We sell bakeware to shops and by post, and home bakers keep asking for a 24 cm springform cake pan. We want our own, with a loose base and a side that opens, at 200,000 a year.

1. Size: the standard 24 cm, so 240 mm ± 2 mm inside the wall. It must hold at least 2.5 litres to the brim.
2. Shut, it must measure at most 290 mm across in any direction, over everything that sticks out, and 75 mm in height. Mass at most 550 g.
3. The cake stays on the base. With the side open, every part of it must clear a 240 mm cake by at least 1.5 mm as it is lifted away.
4. A pan with 2.5 kg of filling may be picked up by its upper edge.
5. Thin batter: at most 1 mL lost in the first 10 minutes.
6. Oven use to 200 °C, food contact under EU rules, and hand washing in hot water.
7. One finger opens and shuts it, with at most 15 N. A careless push of 40 N on the same place should leave no lasting bend.
8. The side should leave evenly spaced cutting guides in the cake, 30 to 40 mm apart.
9. Works cost at most 3.00 euros, packed.
10. Our works has presses up to 250 tonnes, metal spinning, spot welding, roll forming, wire bending, a spray and enamel line, riveting and a toolroom. We buy from steel and aluminium stockists, coil coaters, foundries, moulders of silicone and plastics, and fastener and spring makers.

# The design

## What the brief comes down to

- **Filling.** 2.5 kg is 25 N. It hangs on the joint between side and base when the pan is lifted.
- **Depth.** 2.5 L over 452 cm² needs 55 mm. I take a height of 66 mm, which leaves about 63 mm above the floor and 2.8 L.
- **Heat.** 180 K of warming must not loosen or overload the joint.
- **Opening.** Whatever carries the base reaches in under the cake, and must then pass outside it. This sets the latch's stroke.
- **Mass.** Side and base in 0.5 mm steel come to about 460 g, and the latch to 30 g. In 0.6 mm sheet the pan would weigh about 585 g, over the limit.

## Choices that shape the pan

| Question | Chosen | Alternative, and why it loses |
|---|---|---|
| Seam | Ends overlap by 41 mm | Butted ends: 0.1 mm on the base's diameter opens a gap of 0.3 mm |
| Base | Shallow dish with a rolled edge | Flat 0.5 mm disc: with its edge free to turn it sags about 3 mm under 25 N (linear plate sum), against 0.75 mm with the edge held. The roll comes between |
| Base's metal | Same steel as the side | Aluminium: (23 − 12) × 10⁻⁶ × 180 × 241 = 0.48 mm more growth, or 1.5 mm round the band. That adds about 180 N to the latch |
| Seal | Coated metal pressed on coated metal | Silicone ring: one more piece to buy and to keep clean |
| Latch | Over-centre lever folded along the wall | The same 52 mm lever standing straight out: over 300 mm across, past the limit of 290 mm |
| Spring | The latch's own wire loop | Rigid link: the pull would change about twice as much with the base's size |

## A channel that grips the base

Near the bottom of the band a bead runs inward. Below it the wall swells out by 0.5 mm and turns in as a lip. The base's edge sits in this channel, 2.45 mm over the lip. The bead leaves 0.3 mm of headroom and keeps the base from rising.

The base is 241.1 mm across and the shut channel 241.0 mm, so the latch presses them together. The base's edge is curled under at 1.5 mm radius. The closing lip meets a round toe, and the base rides up onto it.

## A seam that stays round and level

The outer end steps out by 0.55 mm, one wall plus room for the coats, so the inner end continues the 240 mm circle. Its rolled rim is smaller and slides inside the inner end's rim with 0.2 mm clearance, which keeps the ends level. The inner end has no lip in the overlap; it keeps half its heel and stands on the outer end's lip. There are 3 mm of free travel left for closing further.

Rivet tails could scrape the lap or mark the cake. Each foot of the latch therefore sits on a flat seat raised 0.6 mm, and the 0.5 mm tails lie in its hollow.

Twenty-two pairs of upright ribs, 0.6 mm high, stand inside the wall: 240π / 22 = 34 mm apart. The first pair sits just clear of the step.

## Stroke, pull and dead point

The lip is 236.2 mm across inside. To clear a 240 mm cake by 1.5 mm a side, the band must open by 6.8 mm, or 21 mm round the wall. A crank of 12 mm between the lever's pivot and the loop's ends gives about 23 mm, which opens the band by 7.3 mm. With 11 mm the clearance would be 1.4 mm.

The loop is made 1.05 mm short. The base's squeeze adds 0.31 mm and play in the three curls takes 0.4 mm, so about 1 mm of draw remains. At an estimated 120 N/mm for loop, plates and band together, that is 100 to 115 N shut and, with 0.45 mm more draw, about 160 N at the dead point. I reckon with 100 and 160 N. A base 0.1 mm over or under size changes this by 0.314 × 120 = 38 N, so pans should need no adjusting.

Shut, the lever is 19.7° past its dead point and the loop's legs rest on the pivot bar. The pull passes 2.65 mm from the pivot, so a finger 45 mm out needs 100 × 2.65 / 45 = 6 N, or about 7 N with friction. The lever's end stands about 8 mm off the curved wall, room for a fingertip.

At the dead point each loop leg carries 80 N with its arch 7.3 mm off the line of pull. In 2 mm wire that is 80 × 7.3 / 0.785 = 740 MPa, which calls for spring wire.

## A band that opens by itself

The band is rolled to spring open by 12° of arc, slightly more than the latch allows, so it always pushes outward. Shutting it bends the rim by about 210,000 × 5.6 × (12/360) / 120 = 330 MPa. Plain annealed DC01 would yield, so the coil is temper-rolled to TH415.

## Pieces, materials and processes

The cost aim decides the coating. Coil that arrives coated needs no spraying of 200,000 formed pans. In return, the curls, heels and bead keep inside radii of at least two thicknesses. The same aim removes the hinge pin, the separate spring and the gasket.

| Piece | Material | Process | What it asks of the shape |
|---|---|---|---|
| Band | DC01, 0.5 mm, chromium-coated, non-stick coil coat | Notched, pierced, rolled to a hoop, beaded, embossed, curled | One thickness, low ribs, open flanks |
| Base | Same coil | Blanked, drawn, trimmed; edge curled and sized in a ring die | No undercut before curling; a soft step in the floor against oil-canning |
| Anchor plate | 304, 1 mm | Progressive die, tumbled | Hook left open for the loop |
| Bracket | 304 strip, cold-rolled to a yield strength of at least 500 MPa, 1 mm | Progressive die, tumbled | Holes clear of the bend |
| Lever | 304 strip as hard as the bracket's, 1.2 mm | Blanked, pressed, tumbled | Curls left open, closed at assembly |
| Loop | 301 spring wire, 2 mm | Wire former, tumbled | Corner radii of two wire diameters |
| Rivets, 4 | Stainless, semi-tubular, 3 mm | Bought | Grip of 1.5 mm |

## Order of assembly

1. Close the anchor plate's hook round the loop in a bench die. Add the bracket and lever, and roll the lever's curls shut. The latch is now one unit.
2. Rivet the anchor plate while the band's ends are apart, because the inner end will cover its tails.
3. Nest the ends and rivet the bracket, with the lever raised.
4. Put in the base and shut the latch.

## Check against the brief

| Target | Verdict |
|---|---|
| 240 ± 2 mm; 2.5 L | Met: 240 mm nominal, closed on a base sized to ± 0.1 mm; about 2.8 L |
| 290 mm across, 75 mm high; 550 g | Met: 253 mm over the rim, about 259 mm over the latch, 66 mm high; 490 g |
| 1.5 mm clear of the cake | 1.7 mm at the lip if the band opens round; to be tested |
| Lift 2.5 kg | Held on both sides, the pan puts about 27 N, with the base, on 740 mm of lip, or 0.04 N/mm. That bends the lip at 0.04 × 2.45 / 0.042 = 2.3 MPa, so it holds even where the load gathers. A one-handed lift is to be tested |
| 1 mL of batter in 10 minutes | Estimate 0.4 mL, at the seam's step; to be tested |
| 200 °C, food contact, washing | Coat good for 230 °C, no plastic parts or glue. Food contact, and rust at the bare cut edges of band and base, to be tested |
| 15 N to open or shut | About 7 N, and about 10 N with the largest base, on the estimated pull; to be tested. Paper round the base's edge can take it past 15 N: see below |
| 40 N push without lasting bend | Not shown: I estimate 42 N before lever or bracket yields, only 5% over. The stress in each has to be worked out, and the push tested. In soft 304, which yields at up to about 300 MPa, lever and bracket would start to yield at an estimated 25 to 33 N. Both are pressed from strip rolled to at least 500 MPa: 25 × 500 / 300 = 42 N. Whether the tight curls form in it without cracks has to be tried |
| Cutting guides 30 to 40 mm apart | Met: 34 mm |
| 3.00 euros | Not costed: material, work, rivets and packing have to be priced before release. Coated coil and a latch without pin or separate spring serve it |

**A weak spot I accept**

- Water seeps in at the seam, so a water bath needs foil.

**Two I don't accept**

- With a base at its upper limit the dead-point pull nears 200 N, and a soft bracket's arms would bed in slightly. Each arm, 8.7 mm wide, carries 100 N at 3.6 mm from its root: 360 / 1.45 = 250 MPa, half the yield strength of the harder strip. Paper pleated to 0.15 mm all round the edge raises the pull to about 275 N, or about 310 N with such a base, and would slacken a latch with a soft bracket. Shut, that last pull is still about 310 − 60 = 250 N, and the finger needs 7 × 250 / 100 = 17.5 N, over the limit. A slack latch could let go of a hot, full pan, so a leaflet in the box asks for paper cut to the flat floor. The latch, with its harder bracket, must also stay tight after shutting on paper round the edge, to be proved before release with bases at the upper limit. The loop is in doubt there: its wire would carry 155 × 7.3 / 0.785 = 1,440 MPa, about where such wire yields. It needs larger arches, which stretch further for the same pull; their size has to be worked out first.
- Forcing the lever over with the base off its groove can bend the loop, and slackens the latch too. Spring wire can't be bent back true by hand, so the leaflet says that a pan with a slack latch is to be thrown away. That doesn't prevent the damage, so this stays open: larger arches alone would bend at a lower pull, so the wire must be thicker too, and both have to be sized for such forcing.

design.py (build123d, millimetres) builds the pieces and their assembly, and ends with product, the parts list, where each made piece names the folder of its shop programs. Its other words: bodies: what moves as one, the first standing still; joins: how the copies of a body hold; joints: a tree, each at 0 in the pose drawn; after: joints that move first; holds_by: the pair that keeps a setting, or hand, or load; flexible: thin and springy; stops: copies that meet at the end of a range; loops: pins that close a linkage; order: each copy with the way it comes from, and how far; show: about six seconds of the product at work; set: formed after fitting; comes_out: pulls right out; flexes: a piece that bends as the hinge; carries: the load of its use; yearly: how many are made in a year; spec: the ratings, loads, sizes and flows of such a product; aside: pushed off its place meanwhile.

FILE: design.py
"""Springform cake pan, 24 cm: a split band, a loose base and an over-centre latch."""
from math import asin, atan, cos, degrees, radians, sin, sqrt, tan

from build123d import *


# Band. Places on it are degrees of arc, anticlockwise from the front.
BORE = 240
HEIGHT = 66
WALL = 0.5  # band and base
OUTER_END = -19
INNER_END = 360.5
LAP_GAP = 0.05  # between the two ends: room for their coats
JOGGLE_AT = (2, 5.5)  # the outer end steps out over the inner one, and leaves it 3 of free travel
LEAD_AT, LEAD = -17.4, 0.8  # the seam's step: the outer end's cut edge stands off the inner end's coat
BAND_FREE = 12  # degrees by which the band springs open when nothing holds it
FLARE, RIM_R, RIM_WRAP = 4, 2.5, 200
RIM_PLAY = 0.15  # the outer end's rim slides in the inner end's
BEAD_Z, BEAD_DEPTH, BEAD_R = 11.8, 2.6, 2  # flanks at 45 degrees
SWELL = 0.5  # the channel under the bead is so much wider than the wall
HEEL_R, LAP_HEEL_R = 2, 1.5  # the outer end's heel is tighter, and holds the inner end's
LIP = 2.4  # carries the base
LIP_END = 339.5  # 3 short of the outer end's lip
HEEL_LEFT = 45  # degrees of heel that the inner end keeps: it stands on the outer end's lip and shuts the lap
SEAT_W, SEAT_L, SEAT_R, SEAT_H = 11, 30, 4, 0.6  # a flat seat under each foot of the latch sinks the rivets' tails
SEAT_SLOPE = 35
MARK_FIRST, MARK_COUNT = 6.5, 22
MARK_ROWS = (27.5, 50)
MARK_L, MARK_W, MARK_DEPTH = 20, 3, 0.6

# Base
SQUEEZE = 0.05  # the base is so much larger in radius than the shut channel; it is sized to +-0.1 across
HEADROOM = 0.3  # under the bead
BASE_ROLL = 2.2
TOE_R, TOE_WRAP = HEEL_R - WALL, 120  # the edge is curled under: it rides up on the closing lip, and fills the heel
BASE_SLOPE = 70
BASE_FILLET = 2
FLOOR_Z = 3.5  # the centre and the underside are plain
STEP_R, STEP_W, STEP_DEPTH, STEP_FILLET = 96, 6, 0.8, 15

# Latch. Its pieces have x along the wall, y up and z away from the wall.
LATCH_Z = 35
ANCHOR_AT = -14
BRACKET_AT = 327.5
SHEET = 1  # anchor plate and bracket
LEVER_SHEET = 1.2
PLAY = 0.1  # all round, in the hook and the nose
WIRE = 2
FOOT_H, FOOT_SIDE, FOOT_PEAK = 34, 6, 9.5  # anchor plate and bracket share one foot
FOOT_ARC, FOOT_CORNER = 75, 2
CORNER = 0.5
RIVET_PITCH = 20
RIVET_D, RIVET_HOLE, RIVET_HEAD, RIVET_K = 3, 3.1, 5.5, 0.9  # holes for a 3 mm semi-tubular rivet
RIVET_BORE, RIVET_SET, RIVET_TAIL = 2.1, 4.5, 0.5  # rolled tail

ANCHOR_EDGE = 6.5
HOOK_X, HOOK_W, HOOK_WRAP, HOOK_TAIL = 10, 23, 200, 3.2

BAR_X, BAR_Z, BAR_D, BAR_WRAP = 9, 5.4, 4, 290  # the rolled bar is the lever's hinge pin
WEB_SLOPE, WEB_R = 48, 1
WINDOW_L, WINDOW_R = 3.5, 0.5  # the lever's nose swings through a window in the web; the knee keeps its whole width

LEVER_L, LEVER_W, LEVER_TILT = 52.5, 23, 8  # length from the bar; tilt toward the wall, shut
LEVER_CORNER = 5
NOSE_W, NOSE_WRAP = 16, 300
CRANK = 12  # bar to knuckles: a stroke of 23, which widens the band by 7.3
KNUCKLE_R, KNUCKLE_WRAP = 1.2, 295  # the loop's ends have room to tilt in the knuckles
LANCE = 0.1  # the cut between knuckle and nose
NOTCH_X, NOTCH_W, NOTCH_DEPTH, NOTCH_R, NOTCH_EDGE = 32, 10, 5.5, 3.5, 3
RIB_X, RIB_L, RIB_W, RIB_H, RIB_ROOT = 22.5, 38, 11, 2, 2

LOOP_W, LOOP_R = 31, 4  # on the wire's centre line
LOOP_STUB = 14  # the ends nearly meet under the lever, so that they stay in the knuckles when the pull spreads the legs
ARCH_LEG, ARCH_R = 18, 8  # the legs arch over the bar, and are the latch's main spring
# The loop is made 1.05 short. With the base's squeeze, less the curls' play, the latch draws about 1 mm, and needs no adjusting.
# Loop, plates and band together give 120 N/mm: the pull is 100 N shut and 160 N at the dead point, and the lever opens with 7 N.
ARCH_FREE = 7  # degrees by which each arch is bent further than it sits
LEVER_SWING = 198.9  # the dead point is at 19.7; open, the lever lies on the hook

UP = (0, 0, 1)
R_MID = (BORE + WALL) / 2
JOGGLE = WALL + LAP_GAP
BASE_R = BORE / 2 + SWELL + SQUEEZE
ROLL_X = BASE_R - BASE_ROLL
ROLL_Z = BEAD_Z - BEAD_DEPTH + R_MID - ROLL_X - (BASE_ROLL + WALL / 2) * sqrt(2) - HEADROOM
EYE_R = WIRE / 2 + PLAY
NOSE_R = BAR_D / 2 + PLAY
GRIP = SHEET + WALL
RIVETS = [(0, side * RIVET_PITCH / 2) for side in (1, -1)]
FOOT = [(FOOT_SIDE, -FOOT_H / 2, FOOT_CORNER), (FOOT_PEAK, 0, FOOT_ARC), (FOOT_SIDE, FOOT_H / 2, FOOT_CORNER)]
BRACKET_FOOT = [(-x, -y, r) for x, y, r in FOOT]
FINGER = [  # one side of the lever, from its end to the knuckle
    (-LEVER_L, LEVER_W / 2, LEVER_CORNER),
    (-NOTCH_X - NOTCH_W / 2, LEVER_W / 2, NOTCH_EDGE),
    (-NOTCH_X, LEVER_W / 2 - NOTCH_DEPTH, NOTCH_R),
    (-NOTCH_X + NOTCH_W / 2, LEVER_W / 2, NOTCH_EDGE),
]

# The bracket's web, on its middle line: the knee on the foot, and the place where the bar begins
BAR_MID = (BAR_D - SHEET) / 2
WEB_WAY = Vector(cos(radians(WEB_SLOPE)), sin(radians(WEB_SLOPE)))
WEB_TOP = Vector(BAR_X + BAR_MID * WEB_WAY.Y, BAR_Z - BAR_MID * WEB_WAY.X)
KNEE = WEB_TOP - WEB_WAY * ((WEB_TOP.Y - SHEET / 2) / WEB_WAY.Y)
WINDOW_W = NOSE_W + 6 * PLAY


def on_wall(angle, z=0, out=0):
    """A place on the band's outer face: x along the wall, y up, z outward."""
    return Rot(0, 0, angle) * Pos(0, -BORE / 2 - WALL - out, z) * Rot(90, 0, 0)


def way(place, x, z):
    """A move along and away from a place, in the pan's coordinates."""
    return tuple((place * Pos(x, 0, z)).position - place.position)


# The latch's three axes, and the crest of the loop, in the bracket's coordinates
ON_BRACKET = on_wall(BRACKET_AT, LATCH_Z, SEAT_H)
ON_ANCHOR = on_wall(ANCHOR_AT, LATCH_Z, JOGGLE + SEAT_H)
LEVER_SHUT = Pos(BAR_X, 0, BAR_Z) * Rot(0, -LEVER_TILT, 0)
BAR = LEVER_SHUT.position
KNUCKLE = (LEVER_SHUT * Pos(-CRANK, 0, NOSE_R - KNUCKLE_R)).position
HOOK = (ON_BRACKET.inverse() * ON_ANCHOR * Pos(-HOOK_X, 0, SHEET + EYE_R)).position
LEG_RISE = degrees(asin((BAR_D + WIRE) / 2 / (BAR - KNUCKLE).length))  # the legs rest on the bar: the latch's stop
CREST = KNUCKLE + (BAR - KNUCKLE).normalized().rotate(Axis.Y, -LEG_RISE) * ARCH_LEG
RIVET_PLACES = [plate * Pos(x, y, SHEET) for plate in (ON_BRACKET, ON_ANCHOR) for x, y in RIVETS]


def outline(corners):
    """A face from corners (x, y, radius)."""
    with BuildSketch(mode=Mode.PRIVATE) as sketch:
        with BuildLine():
            FilletPolyline([c[:2] for c in corners], radius=[c[2] for c in corners], close=True)
        make_face()
    return sketch.face()


def both_sides(corners):
    """The corners, and their mirror image about the x axis."""
    return [*corners, *[(x, -y, r) for x, y, r in reversed(corners)]]


def sheet_section(line, thickness):
    """The section of a sheet, from its middle line."""
    with BuildSketch(mode=Mode.PRIVATE) as sketch:
        trace(line.edges(), line_width=thickness)
    return sketch.face()


def band_line(out=0, lip=True, wrap=RIM_WRAP):
    """The band's middle line, from the lip to the rim; x is 0 on the wall's outer face. The outer end's lies further out, and nests."""
    nest, play, heel = (JOGGLE, RIM_PLAY, LAP_HEEL_R) if out else (0, 0, HEEL_R)
    wall = out - WALL / 2
    channel = wall + SWELL
    depth = BEAD_DEPTH - nest * (sqrt(2) - 1)
    neck = (wall, HEIGHT - FLARE + out - nest - play)
    with BuildLine(mode=Mode.PRIVATE) as line:
        foot = JernArc((channel, heel), (0, -1), heel - WALL / 2, -90 if lip else -HEEL_LEFT)
        if lip:
            Line(foot @ 1, (SWELL - WALL - LIP, WALL / 2))
        FilletPolyline(
            (channel, heel), (channel, BEAD_Z - depth - SWELL), (wall - depth, BEAD_Z), (wall, BEAD_Z + depth), neck,
            radius=[BEAD_R + nest, BEAD_R - nest, BEAD_R + nest])
        crown = JernArc(neck, (0, 1), FLARE - WALL / 2 - out, -90)
        if wrap:
            JernArc(crown @ 1, crown % 1, RIM_R - WALL / 2 - nest - play, -wrap)
    return line.wire()


def band_section(angle, *form):
    return on_wall(angle) * Rot(0, -90, 0) * sheet_section(band_line(*form), WALL)


def seat_tool(shrink):
    """A seat, from its top down into the wall; shrunk by the wall's thickness, it is the hollow behind it."""
    edge = shrink * tan(radians(SEAT_SLOPE / 2))
    with BuildPart(mode=Mode.PRIVATE) as tool:
        with BuildSketch(Plane.XY.offset(-shrink)):
            RectangleRounded(SEAT_W - 2 * edge, SEAT_L - 2 * edge, SEAT_R - edge)
        extrude(amount=-SEAT_H - 0.6 * WALL, taper=SEAT_SLOPE - 90)
    return tool.part


def mark_tool(grow):
    """A rounded rib that is sunk into the wall; grown by the wall's thickness, it is the rib inside."""
    r = (MARK_W**2 / 4 + MARK_DEPTH**2) / (2 * MARK_DEPTH)
    with BuildPart(mode=Mode.PRIVATE) as tool:
        with BuildSketch(Plane.YZ.shift_origin((0, 0, r - MARK_DEPTH))):
            SlotCenterToCenter(MARK_L - MARK_W, 2 * (r + grow))
            split(bisect_by=Plane.XZ, keep=Keep.BOTTOM)
        revolve(axis=Axis((0, 0, r - MARK_DEPTH), (0, 1, 0)))
        split(bisect_by=Plane.XY.offset((LAP_GAP - grow) / 2), keep=Keep.BOTTOM)
    return tool.part


def make_band():
    step, flush = JOGGLE_AT
    marks = [on_wall(MARK_FIRST + k * 360 / MARK_COUNT, z) for k in range(MARK_COUNT) for z in MARK_ROWS]
    with BuildPart() as band:
        loft([band_section(OUTER_END, JOGGLE + LEAD), band_section(LEAD_AT, JOGGLE)], ruled=True)
        revolve(band_section(LEAD_AT, JOGGLE), Axis.Z, step - LEAD_AT)
        loft([band_section(step, JOGGLE), band_section(flush)], ruled=True)
        revolve(band_section(flush), Axis.Z, LIP_END - flush)
        with Locations(ON_BRACKET, ON_ANCHOR):
            add(seat_tool(0))
            add(seat_tool(WALL), mode=Mode.SUBTRACT)
        with Locations(*RIVET_PLACES):
            Cylinder(RIVET_HOLE / 2, 2 * GRIP, mode=Mode.SUBTRACT)
        revolve(band_section(LIP_END, 0, False), Axis.Z, INNER_END - LIP_END)
        with Locations(*marks):
            add(mark_tool(WALL))
            add(mark_tool(0), mode=Mode.SUBTRACT)
    return band.part


def base_line(curled):
    """The base's middle line, from its centre to its edge."""
    roll = BASE_ROLL - WALL / 2
    toe = TOE_R - WALL / 2
    floor = FLOOR_Z - WALL / 2
    with BuildLine(mode=Mode.PRIVATE) as line:
        edge = CenterArc((ROLL_X, ROLL_Z), roll, 0, 90 + BASE_SLOPE)
        skirt = Line(edge @ 0, (BASE_R - WALL / 2, WALL + TOE_R - (0 if curled else radians(TOE_WRAP) * toe)))
        if curled:
            JernArc(skirt @ 1, skirt % 1, toe, -TOE_WRAP)
        x, z, _ = edge @ 1
        FilletPolyline(
            (0, floor - STEP_DEPTH), (STEP_R - STEP_W, floor - STEP_DEPTH), (STEP_R, floor),
            (x - (z - floor) / tan(radians(BASE_SLOPE)), floor), (x, z), radius=[STEP_FILLET, STEP_FILLET, BASE_FILLET])
    return line.wire()


def make_base(curled=True):
    with BuildPart() as base:
        with BuildSketch(Plane.XZ):
            add(sheet_section(base_line(curled), WALL))
        revolve()
    return base.part


def curl(start, heading, thickness, radius, wrap, lead=0, tail=0):
    """The section of a curl, with a straight before or after it."""
    with BuildLine(mode=Mode.PRIVATE) as line:
        if lead:
            start = Line(start, Vector(start) + Vector(heading) * lead) @ 1
        arc = JernArc(start, heading, radius + thickness / 2, wrap)
        if tail:
            Line(arc @ 1, arc @ 1 + (arc % 1) * tail)
    return sheet_section(line.wire(), thickness)


def anchor_corners(tongue):
    """The plate, with its tongue laid flat up to x = -tongue."""
    side = [(-ANCHOR_EDGE, FOOT_H / 2, CORNER), (-ANCHOR_EDGE, HOOK_W / 2, CORNER), (-tongue, HOOK_W / 2, 0)]
    return [*FOOT, *both_sides(side)]


def make_anchor_plate(wrap=HOOK_WRAP):
    tail = HOOK_TAIL + radians(HOOK_WRAP - wrap) * (EYE_R + SHEET / 2)
    with BuildPart() as anchor:
        with BuildSketch():
            add(outline(anchor_corners(HOOK_X)))
            with Locations(*RIVETS):
                Circle(RIVET_HOLE / 2, mode=Mode.SUBTRACT)
        extrude(amount=SHEET)
        with BuildSketch(Plane.XZ):
            add(curl((-HOOK_X, SHEET / 2), (-1, 0), SHEET, EYE_R, -wrap, tail=tail))
        extrude(amount=HOOK_W / 2, both=True)
    return anchor.part


def make_bracket():
    sill = WEB_TOP - WEB_WAY * WINDOW_L
    with BuildPart() as bracket:
        with BuildSketch():
            add(outline([*BRACKET_FOOT, *both_sides([(0, -FOOT_H / 2, 0)])]))
        extrude(amount=SHEET)
        with BuildSketch(Plane.XZ):
            with BuildLine():
                FilletPolyline((0, SHEET / 2), KNEE, WEB_TOP, radius=WEB_R + SHEET / 2)
            trace(line_width=SHEET)
        extrude(amount=FOOT_H / 2, both=True)
        with BuildSketch(Plane((sill.X, 0, sill.Y)).rotated((0, -WEB_SLOPE, 0))):
            RectangleRounded(WINDOW_L, WINDOW_W, WINDOW_R, align=(Align.MIN, Align.CENTER))
        extrude(amount=SHEET, both=True, mode=Mode.SUBTRACT)
        with BuildSketch(Plane.XZ):
            add(curl(WEB_TOP, WEB_WAY, SHEET, BAR_D / 2 - SHEET, BAR_WRAP))
        extrude(amount=FOOT_H / 2, both=True)
        with Locations(*RIVETS):
            Hole(RIVET_HOLE / 2)
    return bracket.part


def lever_corners(knuckle, nose):
    """One side of the lever's front, with knuckle and nose laid flat up to these x."""
    return [(knuckle, LEVER_W / 2, 0), (knuckle, NOSE_W / 2, 0), (nose, NOSE_W / 2, 0)]


def lever_rib():
    """The lever's round-crowned rib, one sheet thick; z = 0 is the sheet's underside."""
    slope = 2 * atan(2 * RIB_H / RIB_W)
    end = (RIB_L - RIB_W) / 2
    with BuildLine(mode=Mode.PRIVATE) as line:
        crown = JernArc((0, RIB_H + LEVER_SHEET / 2), (1, 0), RIB_W / 2 / sin(slope) - RIB_ROOT, -degrees(slope))
        JernArc(crown @ 1, crown % 1, RIB_ROOT, degrees(slope))
    half = Plane.YZ.offset(end) * sheet_section(line.wire(), LEVER_SHEET)
    with BuildPart(mode=Mode.PRIVATE) as rib:
        extrude(half, 2 * end, dir=(-1, 0, 0))
        revolve(half, Axis((end, 0, 0), (0, 0, -1)), 180)
        add(rib.part.rotate(Axis.Z, 180))
    return rib.part


def lever_curl(x, radius, wrap, opened):
    """The nose or a knuckle; opened, it lies flat up to its last quarter turn."""
    flat = wrap - 90 if opened else 0
    return curl((x, NOSE_R + LEVER_SHEET / 2), (1, 0), LEVER_SHEET, radius, flat - wrap, lead=radians(flat) * (radius + LEVER_SHEET / 2))


def make_lever(opened=False):
    knuckle_w = (LEVER_W - NOSE_W) / 2 - LANCE
    with BuildPart() as lever:
        with BuildSketch(Plane.XY.offset(NOSE_R)):
            add(outline(both_sides([*FINGER, *lever_corners(-CRANK, 0)])))
            with Locations((-RIB_X, 0)):
                SlotOverall(RIB_L, RIB_W, mode=Mode.SUBTRACT)
        extrude(amount=LEVER_SHEET)
        with Locations((-RIB_X, 0, NOSE_R)):
            add(lever_rib())
        with BuildSketch(Plane.XZ):
            add(lever_curl(0, NOSE_R, NOSE_WRAP, opened))
        extrude(amount=NOSE_W / 2, both=True)
        with BuildSketch(Plane.XZ.offset(NOSE_W / 2 + LANCE), Plane.XZ.offset(-LEVER_W / 2)):
            add(lever_curl(-CRANK, KNUCKLE_R, KNUCKLE_WRAP, opened))
        extrude(amount=knuckle_w)
    return lever.part


def loop_corners():
    """The wire's path, from one end to the other, and the radius at each corner; the origin is between the ends."""
    up = Vector(0, LOOP_W / 2, 0)
    leg = [Vector(), CREST - KNUCKLE, HOOK - KNUCKLE]
    end = Vector(0, LOOP_W / 2 - LOOP_STUB, 0)
    return [end, *[p + up for p in leg], *[p - up for p in reversed(leg)], -end], [LOOP_R, ARCH_R, LOOP_R] * 2


def make_loop():
    points, radii = loop_corners()
    with BuildPart() as loop:
        with BuildLine() as path:
            FilletPolyline(points, radius=radii)
        with BuildSketch(Plane(points[0], z_dir=(0, 1, 0))):
            Circle(WIRE / 2)
        sweep(path=path.wire())
    return loop.part


def make_rivet():
    """Semi-tubular rivet, as set; the head bears on z = 0."""
    with BuildPart() as rivet:
        with BuildSketch(Plane.XZ):
            with BuildLine():
                tail = -GRIP - RIVET_TAIL
                Polyline(
                    (RIVET_HEAD / 2, RIVET_K / 4), (RIVET_HEAD / 2, 0), (RIVET_D / 2, 0), (RIVET_D / 2, -GRIP), (RIVET_SET / 2, -GRIP),
                    (RIVET_SET / 2, tail), (RIVET_BORE / 2, tail), (RIVET_BORE / 2, -GRIP), (0, -SHEET), (0, RIVET_K))
                TangentArc((0, RIVET_K), (RIVET_HEAD / 2, RIVET_K / 4), tangent=(1, 0))
            make_face()
        revolve()
        fillet(rivet.edges().group_by(Axis.Z)[0], 0.6 * RIVET_TAIL)
    return rivet.part


if __name__ == "__main__":
    rivet = make_rivet()
    assembly = Compound(children=[
        Location() * make_band(),  # Band-1
        Location() * make_base(),  # Base-1
        ON_ANCHOR * make_anchor_plate(),  # Anchor plate-1
        ON_BRACKET * make_bracket(),  # Bracket-1
        ON_BRACKET * LEVER_SHUT * make_lever(),  # Lever-1
        ON_BRACKET * Pos(KNUCKLE) * make_loop(),  # Loop-1
        *[place * rivet for place in RIVET_PLACES],  # Rivet
    ])


def in_pan(point):
    """A point of the bracket, in the pan's coordinates."""
    return tuple((ON_BRACKET * Pos(point)).position)


NON_STICK = "#8b8c8e paint"  # a grey non-stick coil coat for food, good for 230 C
PAN_STEEL = "steel DC01"  # one coil for band and base: chromium-coated and temper-rolled to TH415
STAINLESS = "stainless steel 304"
HARD_STRIP = "stainless steel 304 cold-rolled"  # to a yield strength of at least 500 MPa: lever and bracket take a push of 40 N
SPRING_WIRE = "stainless spring steel 301"
BRIGHT = {"material": STAINLESS, "finish": "polished stainless steel"}
product = {
    "name": "Springform cake pan, 24 cm",
    "yearly": 200000,
    "pieces": {
        "Band": {"folder": "band", "material": PAN_STEEL, "finish": NON_STICK, "flexible": True},
        "Base": {"folder": "base", "material": PAN_STEEL, "finish": NON_STICK},
        "Anchor plate": {"folder": "anchor_plate", **BRIGHT, "set": True},
        "Bracket": {"folder": "bracket", **BRIGHT, "material": HARD_STRIP},
        "Lever": {"folder": "lever", **BRIGHT, "material": HARD_STRIP, "set": True},
        "Loop": {"folder": "loop", **BRIGHT, "material": SPRING_WIRE},
        "Rivet": {"bought": "semi-tubular rivet 3 x 3.5, oval head, stainless, grips 1.4 to 1.7", **BRIGHT, "grams": 0.23, "set": True},
    },
    "bodies": {
        "base": ["Base-1"],
        "pan": ["Band-1", "Bracket-1", "Rivet-1", "Rivet-2"],
        "lever": ["Lever-1"],
        "loop": ["Loop-1"],
        "outer end": ["Anchor plate-1", "Rivet-3", "Rivet-4"],
    },
    "joins": [[f"Rivet-{k}", "Band-1", "stake"] for k in (1, 2, 3, 4)],
    "joints": [
        # The opened band is 7.3 wider than drawn, and its lip passes the base with 1.2 to spare
        {"name": "lift", "type": "slide", "on": "base", "moves": "pan", "at": (0, 0, 0), "axis": UP, "range": [0, 80], "comes_out": True, "holds_by": "hand", "after": {"latch": LEVER_SWING}},
        # Past its dead point, the band's pull presses the loop's legs on the bar.
        {"name": "latch", "type": "hinge", "on": "pan", "moves": "lever", "at": in_pan(BAR), "axis": UP, "range": [0, LEVER_SWING], "holds_by": ["Loop-1", "Bracket-1"]},
        {"name": "link", "type": "hinge", "on": "lever", "moves": "loop", "at": in_pan(KNUCKLE), "axis": UP, "range": [-190, 0]},
        # The band has no hinge: it unbends all round while its ends slide on each other
        {"name": "spread", "type": "hinge", "on": "pan", "moves": "outer end", "at": (0, 0, LATCH_Z), "axis": UP, "range": [-1.4, 11.2], "flexes": "Band-1"},
    ],
    "loops": [{"between": ["loop", "outer end"], "at": in_pan(HOOK), "axis": UP}],
    "stops": [{"joint": "latch", "at": 0, "between": ["Loop-1", "Bracket-1"]}, {"joint": "latch", "at": LEVER_SWING, "between": ["Lever-1", "Anchor plate-1"]}],

    "order": [
        {"put": ["Band-1"]},
        # The latch is finished in a bench die, and goes onto the band as one unit.
        {"group": "latch", "steps": [
            {"put": ["Loop-1"]},
            {"put": ["Anchor plate-1"], "path": [way(ON_ANCHOR, -6, 0), way(ON_ANCHOR, 0, -20)]},
            {"put": ["Bracket-1"], "from": way(ON_BRACKET, 0, -1), "travel": 20},
            {"put": ["Lever-1"], "from": way(ON_BRACKET * LEVER_SHUT, 0, 1), "travel": 20},
        ]},
        {"put": ["@latch"], "from": way(ON_BRACKET, 0, 1), "travel": 25},
        # The anchor plate is riveted while the band's ends lie apart; then they are nested
        {"put": ["Rivet-3", "Rivet-4"], "from": way(ON_ANCHOR, 0, 1), "travel": 20},
        # The lever stands open for these two, with the loop
        {"put": ["Rivet-1", "Rivet-2"], "from": way(ON_BRACKET, 0, 1), "travel": 20, "aside": dict.fromkeys(["Lever-1", "Loop-1"], way(ON_BRACKET, 2 * CRANK, 2 * CRANK))},
        # The base goes in with the latch open, and the latch is shut last
        {"put": ["Base-1"], "from": (0, 0, -1), "travel": 20},
    ],
    "carries": [{"on": ["Base-1"], "newtons": 30}],
    "spec": {
        "size": [253, 253, HEIGHT], "grams": 490, "loads": [{"joint": "latch", "newtons": 40}],
        "work": [{"drive": "latch", "by": "finger", "out": "spread", "travel": 11}],
    },
    "show": [{"move": {"latch": LEVER_SWING}, "seconds": 1.8}, {"move": {"lift": 70}, "seconds": 1.2}, {"move": {"lift": 0}, "seconds": 1.2}, {"move": {"latch": 0}, "seconds": 1.8}],
}
